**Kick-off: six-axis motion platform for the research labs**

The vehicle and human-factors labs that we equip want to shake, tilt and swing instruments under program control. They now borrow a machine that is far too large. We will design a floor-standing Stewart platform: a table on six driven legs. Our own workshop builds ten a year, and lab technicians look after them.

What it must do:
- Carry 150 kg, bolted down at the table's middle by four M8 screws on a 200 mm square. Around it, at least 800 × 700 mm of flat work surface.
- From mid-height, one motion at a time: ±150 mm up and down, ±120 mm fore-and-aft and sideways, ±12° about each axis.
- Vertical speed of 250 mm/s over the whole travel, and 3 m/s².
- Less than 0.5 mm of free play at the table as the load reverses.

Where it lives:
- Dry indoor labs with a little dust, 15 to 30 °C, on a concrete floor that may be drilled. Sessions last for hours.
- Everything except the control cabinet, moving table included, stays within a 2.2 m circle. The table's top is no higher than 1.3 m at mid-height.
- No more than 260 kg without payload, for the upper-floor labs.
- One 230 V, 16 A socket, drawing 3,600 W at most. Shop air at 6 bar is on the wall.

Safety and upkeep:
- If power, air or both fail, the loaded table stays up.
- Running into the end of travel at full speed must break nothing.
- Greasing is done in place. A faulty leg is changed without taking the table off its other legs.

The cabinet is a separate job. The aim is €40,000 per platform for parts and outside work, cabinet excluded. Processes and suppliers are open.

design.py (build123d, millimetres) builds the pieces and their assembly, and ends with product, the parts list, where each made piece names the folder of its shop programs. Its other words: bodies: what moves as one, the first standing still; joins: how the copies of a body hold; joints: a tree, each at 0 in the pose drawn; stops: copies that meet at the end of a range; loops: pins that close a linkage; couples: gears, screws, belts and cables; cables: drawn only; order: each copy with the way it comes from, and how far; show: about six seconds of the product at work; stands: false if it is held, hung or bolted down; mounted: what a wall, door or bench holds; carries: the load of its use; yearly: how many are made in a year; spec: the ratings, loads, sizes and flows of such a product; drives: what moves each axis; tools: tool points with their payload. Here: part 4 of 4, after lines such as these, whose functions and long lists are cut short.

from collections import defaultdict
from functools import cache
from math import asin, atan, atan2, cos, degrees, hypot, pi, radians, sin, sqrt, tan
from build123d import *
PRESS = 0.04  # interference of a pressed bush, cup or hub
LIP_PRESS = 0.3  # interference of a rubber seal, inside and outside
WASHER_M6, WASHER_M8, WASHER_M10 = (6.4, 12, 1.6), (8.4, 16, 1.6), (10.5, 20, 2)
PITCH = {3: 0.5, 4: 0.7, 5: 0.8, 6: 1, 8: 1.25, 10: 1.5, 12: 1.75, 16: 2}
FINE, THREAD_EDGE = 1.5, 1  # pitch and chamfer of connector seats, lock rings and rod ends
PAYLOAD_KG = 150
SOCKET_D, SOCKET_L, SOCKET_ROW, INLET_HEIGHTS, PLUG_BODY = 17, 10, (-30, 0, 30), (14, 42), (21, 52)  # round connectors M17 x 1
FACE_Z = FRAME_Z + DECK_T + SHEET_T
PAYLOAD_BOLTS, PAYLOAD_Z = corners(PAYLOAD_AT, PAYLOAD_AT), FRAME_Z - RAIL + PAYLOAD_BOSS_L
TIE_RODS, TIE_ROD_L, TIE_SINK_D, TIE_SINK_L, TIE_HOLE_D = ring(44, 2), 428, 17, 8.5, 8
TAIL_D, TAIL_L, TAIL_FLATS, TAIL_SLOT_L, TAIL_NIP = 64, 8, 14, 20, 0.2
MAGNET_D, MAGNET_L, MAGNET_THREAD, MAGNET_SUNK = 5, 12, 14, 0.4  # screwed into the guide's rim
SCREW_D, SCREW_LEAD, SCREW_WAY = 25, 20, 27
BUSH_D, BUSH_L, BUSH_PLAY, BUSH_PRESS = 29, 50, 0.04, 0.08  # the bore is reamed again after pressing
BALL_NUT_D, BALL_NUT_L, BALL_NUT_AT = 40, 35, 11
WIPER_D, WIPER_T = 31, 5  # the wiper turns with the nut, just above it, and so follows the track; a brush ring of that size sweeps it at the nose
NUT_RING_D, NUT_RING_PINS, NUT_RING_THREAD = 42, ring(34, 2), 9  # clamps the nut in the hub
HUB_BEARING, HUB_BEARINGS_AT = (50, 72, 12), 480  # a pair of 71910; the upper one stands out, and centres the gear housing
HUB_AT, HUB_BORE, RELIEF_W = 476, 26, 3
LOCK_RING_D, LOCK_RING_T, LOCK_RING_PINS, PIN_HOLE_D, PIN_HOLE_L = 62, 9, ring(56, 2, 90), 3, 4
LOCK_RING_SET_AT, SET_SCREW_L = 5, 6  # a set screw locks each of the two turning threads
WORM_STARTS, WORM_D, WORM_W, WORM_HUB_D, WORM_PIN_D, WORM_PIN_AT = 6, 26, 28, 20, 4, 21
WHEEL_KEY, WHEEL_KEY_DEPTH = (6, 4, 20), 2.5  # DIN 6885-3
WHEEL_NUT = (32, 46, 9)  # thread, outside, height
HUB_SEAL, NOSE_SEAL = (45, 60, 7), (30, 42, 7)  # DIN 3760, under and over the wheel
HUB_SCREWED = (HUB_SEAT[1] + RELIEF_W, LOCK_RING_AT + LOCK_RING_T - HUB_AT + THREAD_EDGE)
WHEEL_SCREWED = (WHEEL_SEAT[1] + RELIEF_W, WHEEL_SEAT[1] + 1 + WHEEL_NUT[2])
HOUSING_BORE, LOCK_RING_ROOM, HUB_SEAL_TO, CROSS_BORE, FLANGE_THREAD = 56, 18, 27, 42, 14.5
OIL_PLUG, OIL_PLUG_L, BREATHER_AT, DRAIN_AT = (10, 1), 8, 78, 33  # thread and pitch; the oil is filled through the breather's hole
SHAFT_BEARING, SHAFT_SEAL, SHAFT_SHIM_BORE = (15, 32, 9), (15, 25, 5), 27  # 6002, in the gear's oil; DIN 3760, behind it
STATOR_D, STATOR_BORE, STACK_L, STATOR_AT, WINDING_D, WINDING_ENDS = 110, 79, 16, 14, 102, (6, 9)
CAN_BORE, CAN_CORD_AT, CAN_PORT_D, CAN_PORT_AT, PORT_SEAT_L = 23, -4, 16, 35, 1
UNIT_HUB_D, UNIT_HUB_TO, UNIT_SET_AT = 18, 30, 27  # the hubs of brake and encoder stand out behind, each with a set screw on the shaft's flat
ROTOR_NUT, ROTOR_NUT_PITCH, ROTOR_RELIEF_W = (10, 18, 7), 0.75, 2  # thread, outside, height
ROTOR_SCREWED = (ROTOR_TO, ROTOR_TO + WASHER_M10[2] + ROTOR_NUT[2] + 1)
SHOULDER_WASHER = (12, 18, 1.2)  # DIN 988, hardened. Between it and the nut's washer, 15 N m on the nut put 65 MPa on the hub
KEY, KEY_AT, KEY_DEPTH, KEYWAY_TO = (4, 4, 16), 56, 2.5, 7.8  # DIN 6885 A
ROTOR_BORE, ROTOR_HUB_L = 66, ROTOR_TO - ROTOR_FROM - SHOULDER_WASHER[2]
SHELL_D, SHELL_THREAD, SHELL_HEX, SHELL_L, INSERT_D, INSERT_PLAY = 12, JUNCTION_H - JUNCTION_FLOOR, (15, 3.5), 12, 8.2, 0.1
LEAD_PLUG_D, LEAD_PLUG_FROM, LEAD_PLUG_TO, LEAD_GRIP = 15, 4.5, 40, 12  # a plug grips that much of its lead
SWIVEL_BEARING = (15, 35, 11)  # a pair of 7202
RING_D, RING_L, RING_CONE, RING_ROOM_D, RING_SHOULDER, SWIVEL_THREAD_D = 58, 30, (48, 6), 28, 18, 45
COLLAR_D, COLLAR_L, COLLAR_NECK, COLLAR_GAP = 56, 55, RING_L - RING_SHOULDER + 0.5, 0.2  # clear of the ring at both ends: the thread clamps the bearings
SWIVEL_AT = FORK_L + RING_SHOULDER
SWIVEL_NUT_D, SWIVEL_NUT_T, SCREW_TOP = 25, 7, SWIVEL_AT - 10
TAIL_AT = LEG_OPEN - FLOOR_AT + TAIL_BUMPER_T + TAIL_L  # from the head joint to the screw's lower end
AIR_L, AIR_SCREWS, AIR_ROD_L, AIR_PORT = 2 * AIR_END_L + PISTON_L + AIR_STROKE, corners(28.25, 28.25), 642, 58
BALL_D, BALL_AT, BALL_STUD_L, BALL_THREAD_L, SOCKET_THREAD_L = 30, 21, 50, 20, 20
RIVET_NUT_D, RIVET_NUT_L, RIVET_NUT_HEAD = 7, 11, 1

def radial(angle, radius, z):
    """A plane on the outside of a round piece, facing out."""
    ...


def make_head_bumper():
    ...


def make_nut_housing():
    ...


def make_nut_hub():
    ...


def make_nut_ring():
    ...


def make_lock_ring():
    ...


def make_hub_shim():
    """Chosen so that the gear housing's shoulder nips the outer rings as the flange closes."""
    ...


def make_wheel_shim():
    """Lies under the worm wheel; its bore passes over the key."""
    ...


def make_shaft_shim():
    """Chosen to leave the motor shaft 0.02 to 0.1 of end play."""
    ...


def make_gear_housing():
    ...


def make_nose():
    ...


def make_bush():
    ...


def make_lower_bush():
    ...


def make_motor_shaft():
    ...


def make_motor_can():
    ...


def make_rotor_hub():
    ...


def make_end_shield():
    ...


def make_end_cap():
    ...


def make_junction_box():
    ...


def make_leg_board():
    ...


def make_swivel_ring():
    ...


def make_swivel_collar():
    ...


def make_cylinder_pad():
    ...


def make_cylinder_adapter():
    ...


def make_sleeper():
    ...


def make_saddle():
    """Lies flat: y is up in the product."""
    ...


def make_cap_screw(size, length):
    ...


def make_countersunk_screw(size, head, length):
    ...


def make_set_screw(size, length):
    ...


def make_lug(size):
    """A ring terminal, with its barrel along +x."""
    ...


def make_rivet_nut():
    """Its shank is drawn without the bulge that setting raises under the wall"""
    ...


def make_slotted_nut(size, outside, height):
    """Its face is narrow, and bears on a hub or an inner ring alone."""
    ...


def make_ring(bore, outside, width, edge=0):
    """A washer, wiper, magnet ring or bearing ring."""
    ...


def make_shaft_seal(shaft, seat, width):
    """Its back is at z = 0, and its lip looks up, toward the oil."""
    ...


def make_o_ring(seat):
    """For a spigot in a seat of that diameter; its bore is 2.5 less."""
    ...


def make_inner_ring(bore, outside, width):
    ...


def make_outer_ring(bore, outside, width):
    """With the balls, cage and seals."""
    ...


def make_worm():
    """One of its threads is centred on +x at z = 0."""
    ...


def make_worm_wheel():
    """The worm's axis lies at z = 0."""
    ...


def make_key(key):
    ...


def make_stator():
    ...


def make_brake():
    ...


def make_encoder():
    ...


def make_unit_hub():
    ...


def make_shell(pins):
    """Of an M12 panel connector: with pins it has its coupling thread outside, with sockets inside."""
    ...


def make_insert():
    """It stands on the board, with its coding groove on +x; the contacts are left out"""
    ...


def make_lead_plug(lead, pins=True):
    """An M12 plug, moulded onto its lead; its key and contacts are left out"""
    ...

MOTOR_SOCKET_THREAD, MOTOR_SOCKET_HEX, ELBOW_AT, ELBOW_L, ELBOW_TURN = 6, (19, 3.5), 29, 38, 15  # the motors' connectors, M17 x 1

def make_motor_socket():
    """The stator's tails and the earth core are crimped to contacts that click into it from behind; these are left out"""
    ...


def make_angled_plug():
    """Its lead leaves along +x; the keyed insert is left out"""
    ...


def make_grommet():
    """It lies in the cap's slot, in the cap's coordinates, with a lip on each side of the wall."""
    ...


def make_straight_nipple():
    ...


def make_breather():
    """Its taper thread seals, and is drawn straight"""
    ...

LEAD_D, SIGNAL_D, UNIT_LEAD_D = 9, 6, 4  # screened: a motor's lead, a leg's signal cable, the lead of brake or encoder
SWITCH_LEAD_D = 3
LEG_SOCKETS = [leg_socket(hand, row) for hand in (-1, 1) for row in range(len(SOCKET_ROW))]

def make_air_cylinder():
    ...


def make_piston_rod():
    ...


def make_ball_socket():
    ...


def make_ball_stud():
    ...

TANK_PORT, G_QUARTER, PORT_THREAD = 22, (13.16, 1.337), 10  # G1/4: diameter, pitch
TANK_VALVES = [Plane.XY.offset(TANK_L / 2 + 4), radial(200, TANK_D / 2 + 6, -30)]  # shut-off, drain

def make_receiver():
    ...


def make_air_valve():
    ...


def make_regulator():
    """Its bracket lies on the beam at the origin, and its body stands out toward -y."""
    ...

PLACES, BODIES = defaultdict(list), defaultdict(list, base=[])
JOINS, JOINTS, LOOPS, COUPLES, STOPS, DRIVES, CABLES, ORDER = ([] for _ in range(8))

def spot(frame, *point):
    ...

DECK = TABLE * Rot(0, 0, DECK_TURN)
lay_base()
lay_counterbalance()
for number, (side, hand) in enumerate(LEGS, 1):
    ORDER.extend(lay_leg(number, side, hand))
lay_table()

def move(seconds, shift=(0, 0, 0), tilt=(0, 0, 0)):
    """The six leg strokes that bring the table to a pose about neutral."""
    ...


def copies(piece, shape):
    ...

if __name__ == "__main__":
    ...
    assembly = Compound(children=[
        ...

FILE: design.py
        *copies("Nut ring", make_nut_ring()),  # Nut ring
        *copies("Nut hub", make_nut_hub()),  # Nut hub
        *copies("Hub bearing inner ring", make_inner_ring(*HUB_BEARING)),  # Hub bearing inner ring
        *copies("Hub bearing outer ring", make_outer_ring(*HUB_BEARING)),  # Hub bearing outer ring
        *copies("Lock ring", make_lock_ring()),  # Lock ring
        *copies("Hub shim", make_hub_shim()),  # Hub shim
        *copies("Set screw", make_set_screw(4, SET_SCREW_L)),  # Set screw
        *copies("Nut housing", make_nut_housing()),  # Nut housing
        *copies("Flange screw", make_cap_screw(6, 20)),  # Flange screw
        *copies("Gear housing", make_gear_housing()),  # Gear housing
        *copies("Hub seal", make_shaft_seal(*HUB_SEAL)),  # Hub seal
        *copies("Breather", make_breather()),  # Breather
        *copies("Drain plug", make_set_screw(OIL_PLUG[0], OIL_PLUG_L)),  # Drain plug
        *copies("Worm wheel", make_worm_wheel()),  # Worm wheel
        *copies("Wheel shim", make_wheel_shim()),  # Wheel shim
        *copies("Wheel key", make_key(WHEEL_KEY)),  # Wheel key
        *copies("Wheel nut", make_slotted_nut(*WHEEL_NUT)),  # Wheel nut
        *copies("Worm", make_worm()),  # Worm
        *copies("Worm pin", make_ring(WORM_PIN_D - 1.6, WORM_PIN_D + PRESS, WORM_HUB_D, 0.3)),  # Worm pin
        *copies("Nose", make_nose()),  # Nose
        *copies("Bush", make_bush()),  # Bush
        *copies("Lower bush", make_lower_bush()),  # Lower bush
        *copies("Bush nipple", make_straight_nipple()),  # Bush nipple
        *copies("Brush ring", make_ring(SCREW_D + BUSH_PLAY, WIPER_D + LIP_PRESS, WIPER_T)),  # Brush ring
        *copies("Wiper", make_ring(SCREW_D - LIP_PRESS, WIPER_D + LIP_PRESS, WIPER_T)),  # Wiper
        *copies("Nose seal", make_shaft_seal(*NOSE_SEAL)),  # Nose seal
        *copies("Nose O-ring", make_o_ring(HOUSING_BORE)),  # Nose O-ring
        *copies("Nose screw", make_cap_screw(4, 14)),  # Nose screw
        *copies("Motor shaft", make_motor_shaft()),  # Motor shaft
        *copies("Shaft bearing inner ring", make_inner_ring(*SHAFT_BEARING)),  # Shaft bearing inner ring
        *copies("Shaft bearing outer ring", make_outer_ring(*SHAFT_BEARING)),  # Shaft bearing outer ring
        *copies("Key", make_key(KEY)),  # Key
        *copies("Rotor nut", make_slotted_nut(*ROTOR_NUT)),  # Rotor nut
        *copies("Rotor washer", make_ring(*WASHER_M10)),  # Rotor washer
        *copies("Shoulder washer", make_ring(*SHOULDER_WASHER)),  # Shoulder washer
        *copies("Rotor hub", make_rotor_hub()),  # Rotor hub
        *copies("Rotor", make_ring(ROTOR_BORE, STATOR_BORE - 1, STACK_L)),  # Rotor
        *copies("Stator", make_stator()),  # Stator
        *copies("Motor can", make_motor_can()),  # Motor can
        *copies("Shaft shim", make_shaft_shim()),  # Shaft shim
        *copies("Shaft seal", make_shaft_seal(*SHAFT_SEAL)),  # Shaft seal
        *copies("Can O-ring", make_o_ring(CROSS_BORE)),  # Can O-ring
        *copies("Can screw", make_cap_screw(5, 14)),  # Can screw
        *copies("End shield", make_end_shield()),  # End shield
        *copies("Shield screw", make_cap_screw(4, 16)),  # Shield screw
        *copies("Motor earth lug", make_lug(4)),  # Motor earth lug
        *copies("Motor earth screw", make_cap_screw(4, 8)),  # Motor earth screw
        *copies("Brake", make_brake()),  # Brake
        *copies("Brake disc", make_unit_hub()),  # Brake disc
        *copies("Brake screw", make_cap_screw(3, 30)),  # Brake screw
        *copies("Encoder", make_encoder()),  # Encoder
        *copies("Encoder hub", make_unit_hub()),  # Encoder hub
        *copies("Encoder screw", make_cap_screw(3, 10)),  # Encoder screw
        *copies("Hub set screw", make_set_screw(3, SET_SCREW_L)),  # Hub set screw
        *copies("End cap", make_end_cap()),  # End cap
        *copies("Grommet", make_grommet()),  # Grommet
        *copies("Cap screw", make_cap_screw(4, 30)),  # Cap screw
        *copies("Motor socket", make_motor_socket()),  # Motor socket
        *copies("Angled plug", make_angled_plug()),  # Angled plug
        *copies("Socket shell", make_shell(pins=False)),  # Socket shell
        *copies("Inlet shell", make_shell(pins=True)),  # Inlet shell
        *copies("Socket insert", make_insert()),  # Socket insert
        *copies("Encoder insert", make_insert()),  # Encoder insert
        *copies("Inlet insert", make_insert()),  # Inlet insert
        *copies("Brake plug", make_lead_plug(UNIT_LEAD_D)),  # Brake plug
        *copies("Encoder plug", make_lead_plug(UNIT_LEAD_D)),  # Encoder plug
        *copies("Switch plug", make_lead_plug(SWITCH_LEAD_D)),  # Switch plug
        *copies("Inlet plug", make_lead_plug(SIGNAL_D, pins=False)),  # Inlet plug
        *copies("Junction box", make_junction_box()),  # Junction box
        *copies("Junction screw", make_cap_screw(4, 20)),  # Junction screw
        *copies("Leg board", make_leg_board()),  # Leg board
        *copies("Board screw", make_cap_screw(3, 6)),  # Board screw
        *copies("Swivel collar", make_swivel_collar()),  # Swivel collar
        *copies("Head bumper", make_head_bumper()),  # Head bumper
        *copies("Swivel bearing inner ring", make_inner_ring(*SWIVEL_BEARING)),  # Swivel bearing inner ring
        *copies("Swivel bearing outer ring", make_outer_ring(*SWIVEL_BEARING)),  # Swivel bearing outer ring
        *copies("Swivel nut", make_slotted_nut(SWIVEL_BEARING[0], SWIVEL_NUT_D, SWIVEL_NUT_T)),  # Swivel nut
        *copies("Swivel ring", make_swivel_ring()),  # Swivel ring
        *copies("Cylinder pad", make_cylinder_pad()),  # Cylinder pad
        *copies("Cylinder adapter", make_cylinder_adapter()),  # Cylinder adapter
        *copies("Cylinder screw", make_cap_screw(8, 25)),  # Cylinder screw
        *copies("Air cylinder", make_air_cylinder()),  # Air cylinder
        *copies("Piston rod", make_piston_rod()),  # Piston rod
        *copies("Ball socket", make_ball_socket()),  # Ball socket
        *copies("Ball stud", make_ball_stud()),  # Ball stud
        *copies("Regulator", make_regulator()),  # Regulator
        *copies("Regulator screw", make_cap_screw(5, 14)),  # Regulator screw
        *copies("Rivet nut", make_rivet_nut()),  # Rivet nut
        *copies("Receiver", make_receiver()),  # Receiver
        *copies("Air valve", make_air_valve()),  # Air valve
        *copies("Sleeper", make_sleeper()),  # Sleeper
        *copies("Saddle", make_saddle()),  # Saddle
        *copies("Cradle screw", make_countersunk_screw(5, 10, 80)),  # Cradle screw
    ])  # fmt: skip


def made(material, finish, *threads, **more):
    return {"material": material, "finish": finish, **({"threads": list(threads)} if threads else {}), **more}


def bought(name, finish=None, grams=None, *threads, **more):
    return {"bought": name, **({"finish": finish, "grams": grams} if finish else {}), **({"threads": list(threads)} if threads else {}), **more}


def thread(male, d, start, end, pitch=None, at=(0, 0)):
    return {"male": male, "d": d, "pitch": pitch or PITCH[d], "from": [*at, start], "to": [*at, end]}


def port_thread(plane, male, d, pitch, end):
    return {"male": male, "d": d, "pitch": pitch, "from": tuple(plane.origin), "to": tuple(plane.offset(end).origin)}


def rubber(name, grams, compound="NBR"):
    return bought(f"{name}, {compound}", "black rubber", grams, material=f"rubber {compound}")


ALUMINIUM, STEEL, CASE_STEEL, SHAFT_STEEL = "aluminium 6061-T6", "mild steel S235", "case-hardening steel 16MnCr5", "alloy steel 42CrMo4"
SHIM_STEEL = "stainless steel 304"
BASE_PAINT, FRAME_PAINT, ANODISED, DULL = "#8b8f80 paint", "#989c90 paint", "#a9adab aluminium", "#8c918f aluminium"
STAINLESS = {"finish": "stainless steel"}
NODE_PAINT = "#74786a paint"
BALL_SCREW = "ball screw 25 x 20 C5, crests ground, cylindrical nut 40 x 35 with open keyway and 0.05 radial play, ends machined"
MOTOR_KIT = "frameless servo motor 110 x 16, 325 V 315 W 3000 rpm, potted winding with thermal protector"
BRAKE = "spring-applied brake 24 V 12 W, 3.2 N m"
ENCODER = "multi-turn absolute kit encoder, SSI, 24 V"
CYLINDER = "compact pneumatic cylinder 63 x 475, low friction, extended rod"
BALL_JOINT = "axial ball joint M16"
SOCKET_THREAD, HUB_SET_THREAD = thread(False, SOCKET_D, 1, SOCKET_L, 1), port_thread(radial(0, UNIT_HUB_D / 2, UNIT_SET_AT), False, 3, PITCH[3], -SET_SCREW_L)
SHELL_FIXING, PLUG_THREAD = thread(True, SHELL_D, 0, -SHELL_THREAD, FINE), thread(True, SHELL_D, LEAD_PLUG_FROM, SHELL_L, 1)
PLUG_YELLOW = "#c9b43c plastic"
PIECES = {
    "Outer beam": made(STEEL, BASE_PAINT),
    "Inner beam": made(STEEL, BASE_PAINT),
    "End bar": made(STEEL, BASE_PAINT),
    "Sleeve": made(STEEL, BASE_PAINT),
    "Foot plate": made(STEEL, BASE_PAINT),
    "Foot inner plate": made(STEEL, NODE_PAINT),
    "Foot outer plate": made(STEEL, NODE_PAINT),
    "Foot tube": made(STEEL, BASE_PAINT),
    "Base screw": bought("ISO4762 M8x50") | {"finish": "zinc steel"},
    "Base washer": bought("ISO7089 M8"),
    # Wired to order by a panel builder, and drawn as one solid
    "Corner box": bought(
        "connector box, six M17 sockets and six M17 power inlet and signal inlet connectors, 630 V 14 A",
        "dark grey paint",
        700,
        *(port_thread(plane, True, SOCKET_D, 1, SOCKET_L) for plane in LEG_SOCKETS),
    ),
    "Box screw": bought("ISO4762 M6x12"),
    "Base earth lug": bought("serrated earth ring terminal M6", "tin", 2),
    "Base earth screw": bought("ISO4762 M6x10"),
    "Motor plug": bought("screened cable plug M17, keyed, 3 + PE + 3 poles, 630 V 14 A", "zinc steel", 50, SOCKET_THREAD),
    "Signal plug": bought("screened cable plug M17, keyed, 12 poles, 60 V 3 A", "zinc steel", 45, SOCKET_THREAD),
    "Top chord": made(ALUMINIUM, FRAME_PAINT),
    "Deck boss": made(ALUMINIUM, FRAME_PAINT),
    "Low chord": made(ALUMINIUM, FRAME_PAINT),
    "Strut": made(ALUMINIUM, FRAME_PAINT),
    "Post": made(ALUMINIUM, FRAME_PAINT),
    "Brace": made(ALUMINIUM, FRAME_PAINT),
    "Gusset": made(ALUMINIUM, FRAME_PAINT),
    "Spider arm": made(ALUMINIUM, FRAME_PAINT),
    "Spider hub": made(ALUMINIUM, FRAME_PAINT),
    "Joist": made(ALUMINIUM, FRAME_PAINT),
    "Front rail": made(ALUMINIUM, FRAME_PAINT),
    "Step rail": made(ALUMINIUM, FRAME_PAINT),
    "Step tie": made(ALUMINIUM, FRAME_PAINT),
    "Rail plug": bought("ribbed end plug for square tube 40 x 40 x 3", "#989c90 plastic", 9, material="LDPE"),
    "Payload rail": made(ALUMINIUM, FRAME_PAINT),
    "Payload tie": made(ALUMINIUM, FRAME_PAINT),
    "Payload boss": made(ALUMINIUM, FRAME_PAINT),
    "Head inner plate": made(ALUMINIUM, FRAME_PAINT),
    "Head outer plate": made(ALUMINIUM, FRAME_PAINT),
    "Head tube": made(ALUMINIUM, FRAME_PAINT),
    "Head tube screw": bought("ISO10642 M5x16") | STAINLESS,
    "Head bar": made(ALUMINIUM, FRAME_PAINT),
    "Head screw": bought("ISO10642 M8x20") | STAINLESS,
    "Deck": made("aluminium 5052-H32", "#dcdcd0 paint"),
    "Top sheet": made("acrylic", "#a3d6cd plastic"),
    "Deck screw": bought("ISO7380 M8x30"),
    "Deck washer": bought("washer ISO 7093 M8", "zinc steel", 6),
    "Deck spacer": bought("steel spacer sleeve 8.4 x 14 x 6", "zinc steel", 5),
    # The user's payload, of which only the outside is drawn
    "Console": bought("instrument console", "white paint", 6000, *(thread(False, 8, 0, 16, at=p) for p in PAYLOAD_BOLTS)),
    "Payload washer": bought("washer ISO 7094 M8", "zinc steel", 13),
    "Payload screw": bought("ISO4762 M8x75"),
    "Cross": made("steel C45", "blackened steel"),
    "Needle bearing": bought("combined needle and thrust bearing RAX 712, 12 x 18 x 14.2", "steel", 17),
    "Joint seal": rubber("V-ring face seal 26.8 x 32 x 5.5", 1),
    "Grease nipple": bought("grease nipple DIN 71412 C M6, 90 deg", "zinc steel", 8, thread(True, 6, 0, -5.5)),
    "Trunnion": made(CASE_STEEL, "#8c8f87 steel"),
    "Trunnion shim": made(SHIM_STEEL, "stainless steel"),
    "Trunnion screw": bought("ISO10642 M4x12"),
    "Fork": made(ALUMINIUM, ANODISED),
    "Fork screw": bought("ISO7380 M5x20"),
    "Plug": made(ALUMINIUM, DULL),
    "Leg tube": made(ALUMINIUM, ANODISED),
    "Tube pin": bought("spring pin ISO 8752 3 x 6", "blackened steel", 0.2),
    "Tie rod": bought(f"ROD M6x{TIE_ROD_L}"),
    "Tie washer": bought("ISO7089 M6"),
    "Tie nut": bought("ISO4032 M6"),
    "Guide rod": made("steel C45", "steel"),
    "Guide bush": bought("wrapped dry plain bush ISO 3547 12 x 14 x 8, PTFE-lined bronze", "bronze", 2),
    "Tail guide": made(ALUMINIUM, "aluminium"),
    "Magnet": bought("switching magnet in a threaded brass body, M5 x 12", "brass", 2, thread(True, MAGNET_D, 0, -MAGNET_L)),
    "Tail bumper": made("foam", "#d9c68a plastic"),
    "Tail washer": bought("washer ISO 7094 M8", "zinc steel", 13),
    "Tail screw": bought("ISO4762 M8x20"),
    "Limit switch": bought("bistable reed limit switch 24 V 0.5 A", "#c4c7bd plastic", 10),
    "Switch band": bought("worm-drive band clamp 76 x 10, with sensor saddle and cable clip", "stainless steel", 28),
    "Ball screw": bought(BALL_SCREW, "steel", 2250, thread(False, 8, TAIL_NIP - TAIL_AT, 20 - TAIL_AT), thread(True, 15, -SWIVEL_AT, -SCREW_TOP, 1)),
    "Ball nut": bought(BALL_SCREW, "steel", 200),
    "Nut key": bought("parallel key DIN 6885 A 8 x 7 x 14", "steel", 5),
    "Nut ring": made("steel C45", "blackened steel", thread(True, NUT_RING_D, 0, BALL_NUT_AT, FINE)),
    "Nut hub": made(
        SHAFT_STEEL,
        "steel",
        thread(False, NUT_RING_D, 0, NUT_RING_THREAD, FINE),
        thread(True, HUB_BEARING[0], *HUB_SCREWED, FINE),
        thread(True, WHEEL_NUT[0], *WHEEL_SCREWED, FINE),
    ),
    "Hub bearing inner ring": bought("angular contact ball bearing 71910, sealed", "steel", 55),
    "Hub bearing outer ring": bought("angular contact ball bearing 71910, sealed", "steel", 80),
    "Lock ring": made("steel C45", "blackened steel", thread(False, HUB_BEARING[0], 0, LOCK_RING_T, FINE)),
    "Hub shim": made(SHIM_STEEL, "stainless steel"),
    "Set screw": bought("ISO4026 M4x6"),
    "Nut housing": made(ALUMINIUM, ANODISED),
    "Flange screw": bought("ISO4762 M6x20"),
    "Gear housing": made(ALUMINIUM, DULL),
    "Hub seal": rubber("shaft seal DIN 3760 A 45 x 60 x 7", 13, "FKM"),
    "Breather": bought("breather plug M10 x 1 taper, with 0.2 bar relief", "brass", 10, thread(True, OIL_PLUG[0], 0, -OIL_PLUG_L, OIL_PLUG[1])),
    "Drain plug": bought("taper plug DIN 906 M10 x 1", "zinc steel", 3, thread(True, OIL_PLUG[0], 0, -OIL_PLUG_L, OIL_PLUG[1])),
    # Worm and wheel are a matched stock set, ordered with their bores finished
    "Worm wheel": bought("worm wheel, module 2, 24 teeth, throated, CuSn12Ni, bore 34 with keyway", "bronze", 190, material="phosphor bronze"),
    "Wheel shim": made(SHIM_STEEL, "stainless steel"),
    "Wheel key": bought("parallel key DIN 6885-3 A 6 x 4 x 20", "steel", 4),
    "Wheel nut": bought("self-locking bearing nut M32 x 1.5", "blackened steel", 55, thread(False, WHEEL_NUT[0], 0, WHEEL_NUT[2], FINE)),
    "Worm": bought("worm, module 2, 6 starts, case-hardened and ground, bore 15", "steel", 110),
    "Worm pin": bought("spring pin ISO 8752 4 x 20", "blackened steel", 1),
    "Nose": made(ALUMINIUM, ANODISED),
    "Bush": made("acetal (POM)", "white plastic"),
    "Lower bush": made("acetal (POM)", "white plastic"),
    "Bush nipple": bought("grease nipple DIN 71412 A M6", "zinc steel", 3, thread(True, 6, 0, -5.5)),
    "Brush ring": rubber("ball screw brush wiper 25 x 31 x 5 in a rubber case", 2),  # its bristles, which reach into the track, are left out
    "Wiper": bought("ball screw wiper 25 x 31 x 5, formed to the track", "black rubber", 2, material="rubber NBR"),
    "Nose seal": rubber("shaft seal DIN 3760 A 30 x 42 x 7", 7, "FKM"),
    "Nose O-ring": bought("ORING 53.5x1.5"),
    "Nose screw": bought("ISO4762 M4x14"),
    "Motor shaft": made(SHAFT_STEEL, "steel", *(thread(True, ROTOR_NUT[0], *(end * z for z in ROTOR_SCREWED), ROTOR_NUT_PITCH) for end in (1, -1))),
    "Shaft bearing inner ring": bought("BEARING 6002"),
    "Shaft bearing outer ring": bought("BEARING 6002"),
    "Key": bought("parallel key DIN 6885 A 4 x 4 x 16", "steel", 2),
    "Rotor nut": bought("self-locking bearing nut M10 x 0.75", "blackened steel", 8, thread(False, ROTOR_NUT[0], 0, ROTOR_NUT[2], ROTOR_NUT_PITCH)),
    "Rotor washer": bought("ISO7089 M10"),
    "Shoulder washer": bought("support washer DIN 988 S 12 x 18 x 1.2, hardened", "steel", 1.3),
    "Rotor hub": made(ALUMINIUM, "aluminium"),
    "Rotor": bought(MOTOR_KIT, "dark grey paint", 165),
    "Stator": bought(MOTOR_KIT, "copper", 680),
    "Motor can": made(ALUMINIUM, DULL),
    "Shaft shim": made(SHIM_STEEL, "stainless steel"),
    "Shaft seal": rubber("shaft seal DIN 3760 A 15 x 25 x 5", 3, "FKM"),
    "Can O-ring": bought("ORING 39.5x1.5"),
    "Can screw": bought("ISO4762 M5x14"),
    "End shield": made(ALUMINIUM, DULL),
    "Shield screw": bought("ISO4762 M4x16"),
    "Motor earth lug": bought("serrated earth ring terminal M4", "tin", 1),
    "Motor earth screw": bought("ISO4762 M4x8"),
    "Brake": bought(BRAKE, "blackened steel", 380),
    "Brake disc": bought(BRAKE, "steel", 60, HUB_SET_THREAD),
    "Brake screw": bought("ISO4762 M3x30"),
    "Encoder": bought(ENCODER, "black plastic", 60),
    "Encoder hub": bought(ENCODER, "aluminium", 20, HUB_SET_THREAD),
    "Encoder screw": bought("ISO4762 M3x10"),
    "Hub set screw": bought("ISO4026 M3x6"),
    "End cap": made(ALUMINIUM, DULL),
    "Grommet": rubber("split slide-in grommet 12 x 12, for a lead of 4", 2),
    "Cap screw": bought("ISO4762 M4x30"),
    "Motor socket": bought(
        "panel connector M17, keyed, 3 + PE + 3 pins, 630 V 14 A, with M16 x 1.5 thread",
        "nickel",
        20,
        thread(True, CAN_PORT_D, 0, -MOTOR_SOCKET_THREAD, FINE),
        thread(True, SOCKET_D, MOTOR_SOCKET_HEX[1], MOTOR_SOCKET_HEX[1] + SOCKET_L, 1),
    ),
    "Angled plug": bought("screened angled cable plug M17, keyed, turnable, 3 + PE + 3 poles, 630 V 14 A", "zinc steel", 65, SOCKET_THREAD),
    "Socket shell": bought("shell for a two-piece M12 board connector, female", "brass", 8, SHELL_FIXING, thread(False, SHELL_D, SHELL_HEX[1], SHELL_L, 1)),
    "Inlet shell": bought("shell for a two-piece M12 board connector, male", "brass", 10, SHELL_FIXING, thread(True, SHELL_D, SHELL_HEX[1], SHELL_L, 1)),
    "Socket insert": bought("M12 board connector insert, A-coded, female, 4 poles, 60 V 4 A", "black plastic", 3),
    "Encoder insert": bought("M12 board connector insert, A-coded, female, 8 poles, 30 V 2 A", "black plastic", 3),
    "Inlet insert": bought("M12 board connector insert, A-coded, male, 12 poles, 30 V 1.5 A", "black plastic", 3),
    "Brake plug": bought("cable plug M12, A-coded, male, 4 poles, 60 V 4 A", PLUG_YELLOW, 14, PLUG_THREAD),
    "Encoder plug": bought("screened cable plug M12, A-coded, male, 8 poles, 30 V 2 A", PLUG_YELLOW, 16, PLUG_THREAD),
    "Switch plug": bought("cable plug M12, A-coded, male, 4 poles, 60 V 4 A, for a lead of 3", PLUG_YELLOW, 14, PLUG_THREAD),
    "Inlet plug": bought("screened cable plug M12, A-coded, female, 12 poles, 30 V 1.5 A", PLUG_YELLOW, 16, PLUG_THREAD | {"male": False}),
    "Junction box": made(ALUMINIUM, DULL),
    "Junction screw": bought("ISO4762 M4x20"),
    "Leg board": made("FR4", "green plastic"),
    "Board screw": bought("ISO4762 M3x6"),
    "Swivel collar": made(ALUMINIUM, ANODISED, thread(True, SWIVEL_THREAD_D, COLLAR_GAP, COLLAR_NECK - RELIEF_W, FINE)),
    "Head bumper": made("TPU", "black rubber"),
    "Swivel bearing inner ring": bought("angular contact ball bearing 7202, sealed", "steel", 16),
    "Swivel bearing outer ring": bought("angular contact ball bearing 7202, sealed", "steel", 29),
    "Swivel nut": bought("self-locking bearing nut M15 x 1", "blackened steel", 15, thread(False, 15, 0, SWIVEL_NUT_T, 1)),
    "Swivel ring": made("free-cutting steel 11SMnPb30", "#6d6c4c zinc steel", thread(False, SWIVEL_THREAD_D, RING_SHOULDER + RELIEF_W, RING_L, FINE)),
    "Cylinder pad": made(STEEL, BASE_PAINT),
    "Cylinder adapter": made(STEEL, BASE_PAINT, thread(True, 16, -BALL_THREAD_L, -RELIEF_W, FINE)),
    "Cylinder screw": bought("ISO4762 M8x25"),
    "Air cylinder": bought(CYLINDER, DULL, 3300, *(thread(False, 8, 0, 16, at=p) for p in AIR_SCREWS)),
    "Piston rod": bought(CYLINDER, "chrome", 1900, thread(True, 16, AIR_ROD_L, AIR_ROD_L + BALL_THREAD_L, FINE)),
    "Ball socket": bought(BALL_JOINT, "zinc steel", 200, thread(True, 16, 0, -SOCKET_THREAD_L)),
    "Ball stud": bought(BALL_JOINT, "zinc steel", 195, thread(False, 16, BALL_STUD_L, BALL_STUD_L - BALL_THREAD_L - 3, FINE)),
    "Regulator": bought("precision air regulator G3/8, 0.5 to 6 bar, with gauge, bracket, supply coupling, non-return valve and outlet tee", "#4a4c42 paint", 600),
    "Regulator screw": bought("ISO4762 M5x14"),
    "Rivet nut": bought("blind rivet nut M5, flat head", "zinc steel", 2, thread(False, 5, RIVET_NUT_HEAD, -RIVET_NUT_L)),
    "Receiver": bought("air receiver 6 l, 11 bar, with safety valve", "#6e302e paint", 3800, *(port_thread(plane, False, *G_QUARTER, -PORT_THREAD - 3) for plane in TANK_VALVES)),
    "Air valve": bought("ball valve G1/4", "chrome", 60, thread(True, G_QUARTER[0], 0, -PORT_THREAD, G_QUARTER[1])),
    "Sleeper": made("pine", "pine"),
    "Saddle": made("pine", "pine"),
    "Cradle screw": bought("WOOD 5x80"),
}
for piece, entry in PIECES.items():
    if "bought" not in entry:
        entry["folder"] = piece.lower().replace(" ", "_")

product = {
    "name": "Six-axis Stewart motion platform",
    "yearly": 10,
    "pieces": PIECES,
    "bodies": dict(BODIES),
    "joins": JOINS,
    "joints": JOINTS,
    "loops": LOOPS,
    "couples": COUPLES,
    "stops": STOPS,
    "drives": DRIVES,
    "tools": [{"on": "Top sheet-1", "at": spot(DECK, 0, 0, FACE_Z), "payload_kg": PAYLOAD_KG}],
    # The cabinet holds drives, safety relay and stop button. Its cables plug into the corner boxes' inlets, a screened one for each motor and one for each leg's signals.
    # 325 V bus, from 230 V 16 A mains: twelve servo channels of 2.5 A rated and 7.5 A peak, one a stator, each by its own screened lead (9), plugged at both ends:
    # three phases and earth of 0.75, and a pair for the winding's thermal protector, which trips that drive. The cabinet's 16 A breaker guards the mains.
    # Earth: from each corner box to a screw in its foot plate, and in each motor lead to a screw in the motor can; the plug's shell takes the screen.
    # The joint faces of cans, shields, gear housing and junction box are left bare in anodising, and bond them together.
    # 24 V 1 A, from the cabinet's supply: each leg board by its screened signal cable (6) of five pairs, 60 mA a leg, fused on the board.
    # Brakes: 24 V 0.5 A each, from a 5 A rail, by a pair of their own in the signal cable and a lead of 4. The safety relay's two monitored contacts break both poles,
    # in series with each drive's fused brake output. The board clamps the coil at 33 V, so that the brake grips within 30 ms of a trip.
    # Encoder: 24 V 40 mA, SSI through the leg board to both channels of that leg's drive; lead of 4.
    # Limit switches: closed within the stroke, each by a core of its own to the safety relay; leads of 3.
    # Brake, encoder, switches and signal cable plug into the junction box from outside. The brake has pins 2 and 4, a switch 1 and 3: in each other's sockets both are dead.
    # The stop button or any limit switch opens both safe-torque-off channels of all drives and cuts the brakes' supply.
    # A key switch in the cabinet then lets that leg creep back, away from its open switch only.
    # Air, 6 bar at most: shop air fills the regulator's outlet tee through a non-return valve. From the tee one blue hose goes to the receiver and one
    # to the cylinder, which breathes into the receiver: 1.9 kN, even within 13% over the stroke. The receiver's two ball valves bleed and drain it.
    "cables": CABLES,
    "order": ORDER,  # all threads are set with medium threadlocker, but for earth screws and plugs; the deck screws take a nylon patch, which spares the acrylic
    "show": [
        move(0.9, shift=(0, 0, -170)),
        move(1.3, shift=(0, 0, 170)),
        move(0.9, tilt=(15, 0, 0)),
        move(0.9, tilt=(0, -15, 0)),
        move(0.9, tilt=(0, 0, 15)),
        move(0.8, shift=(-150, 0, 0)),
        move(0.8, shift=(0, 150, 0)),
        {"move": {f"leg {n}": 0 for n in range(1, 7)}, "seconds": 0.7},
    ],
    "carries": [{"on": ["Top sheet-1"], "newtons": round(9.81 * PAYLOAD_KG)}],
    "stands": False,
    # Foot plates and pad are anchored; the sleepers only stand on the floor
    "mounted": ["Foot plate-1", "Foot plate-2", "Foot plate-3", "Cylinder pad-1", "Sleeper-1", "Sleeper-2"],
    "spec": {"grams": 205000, "volts": 230, "watts": 3600},
}
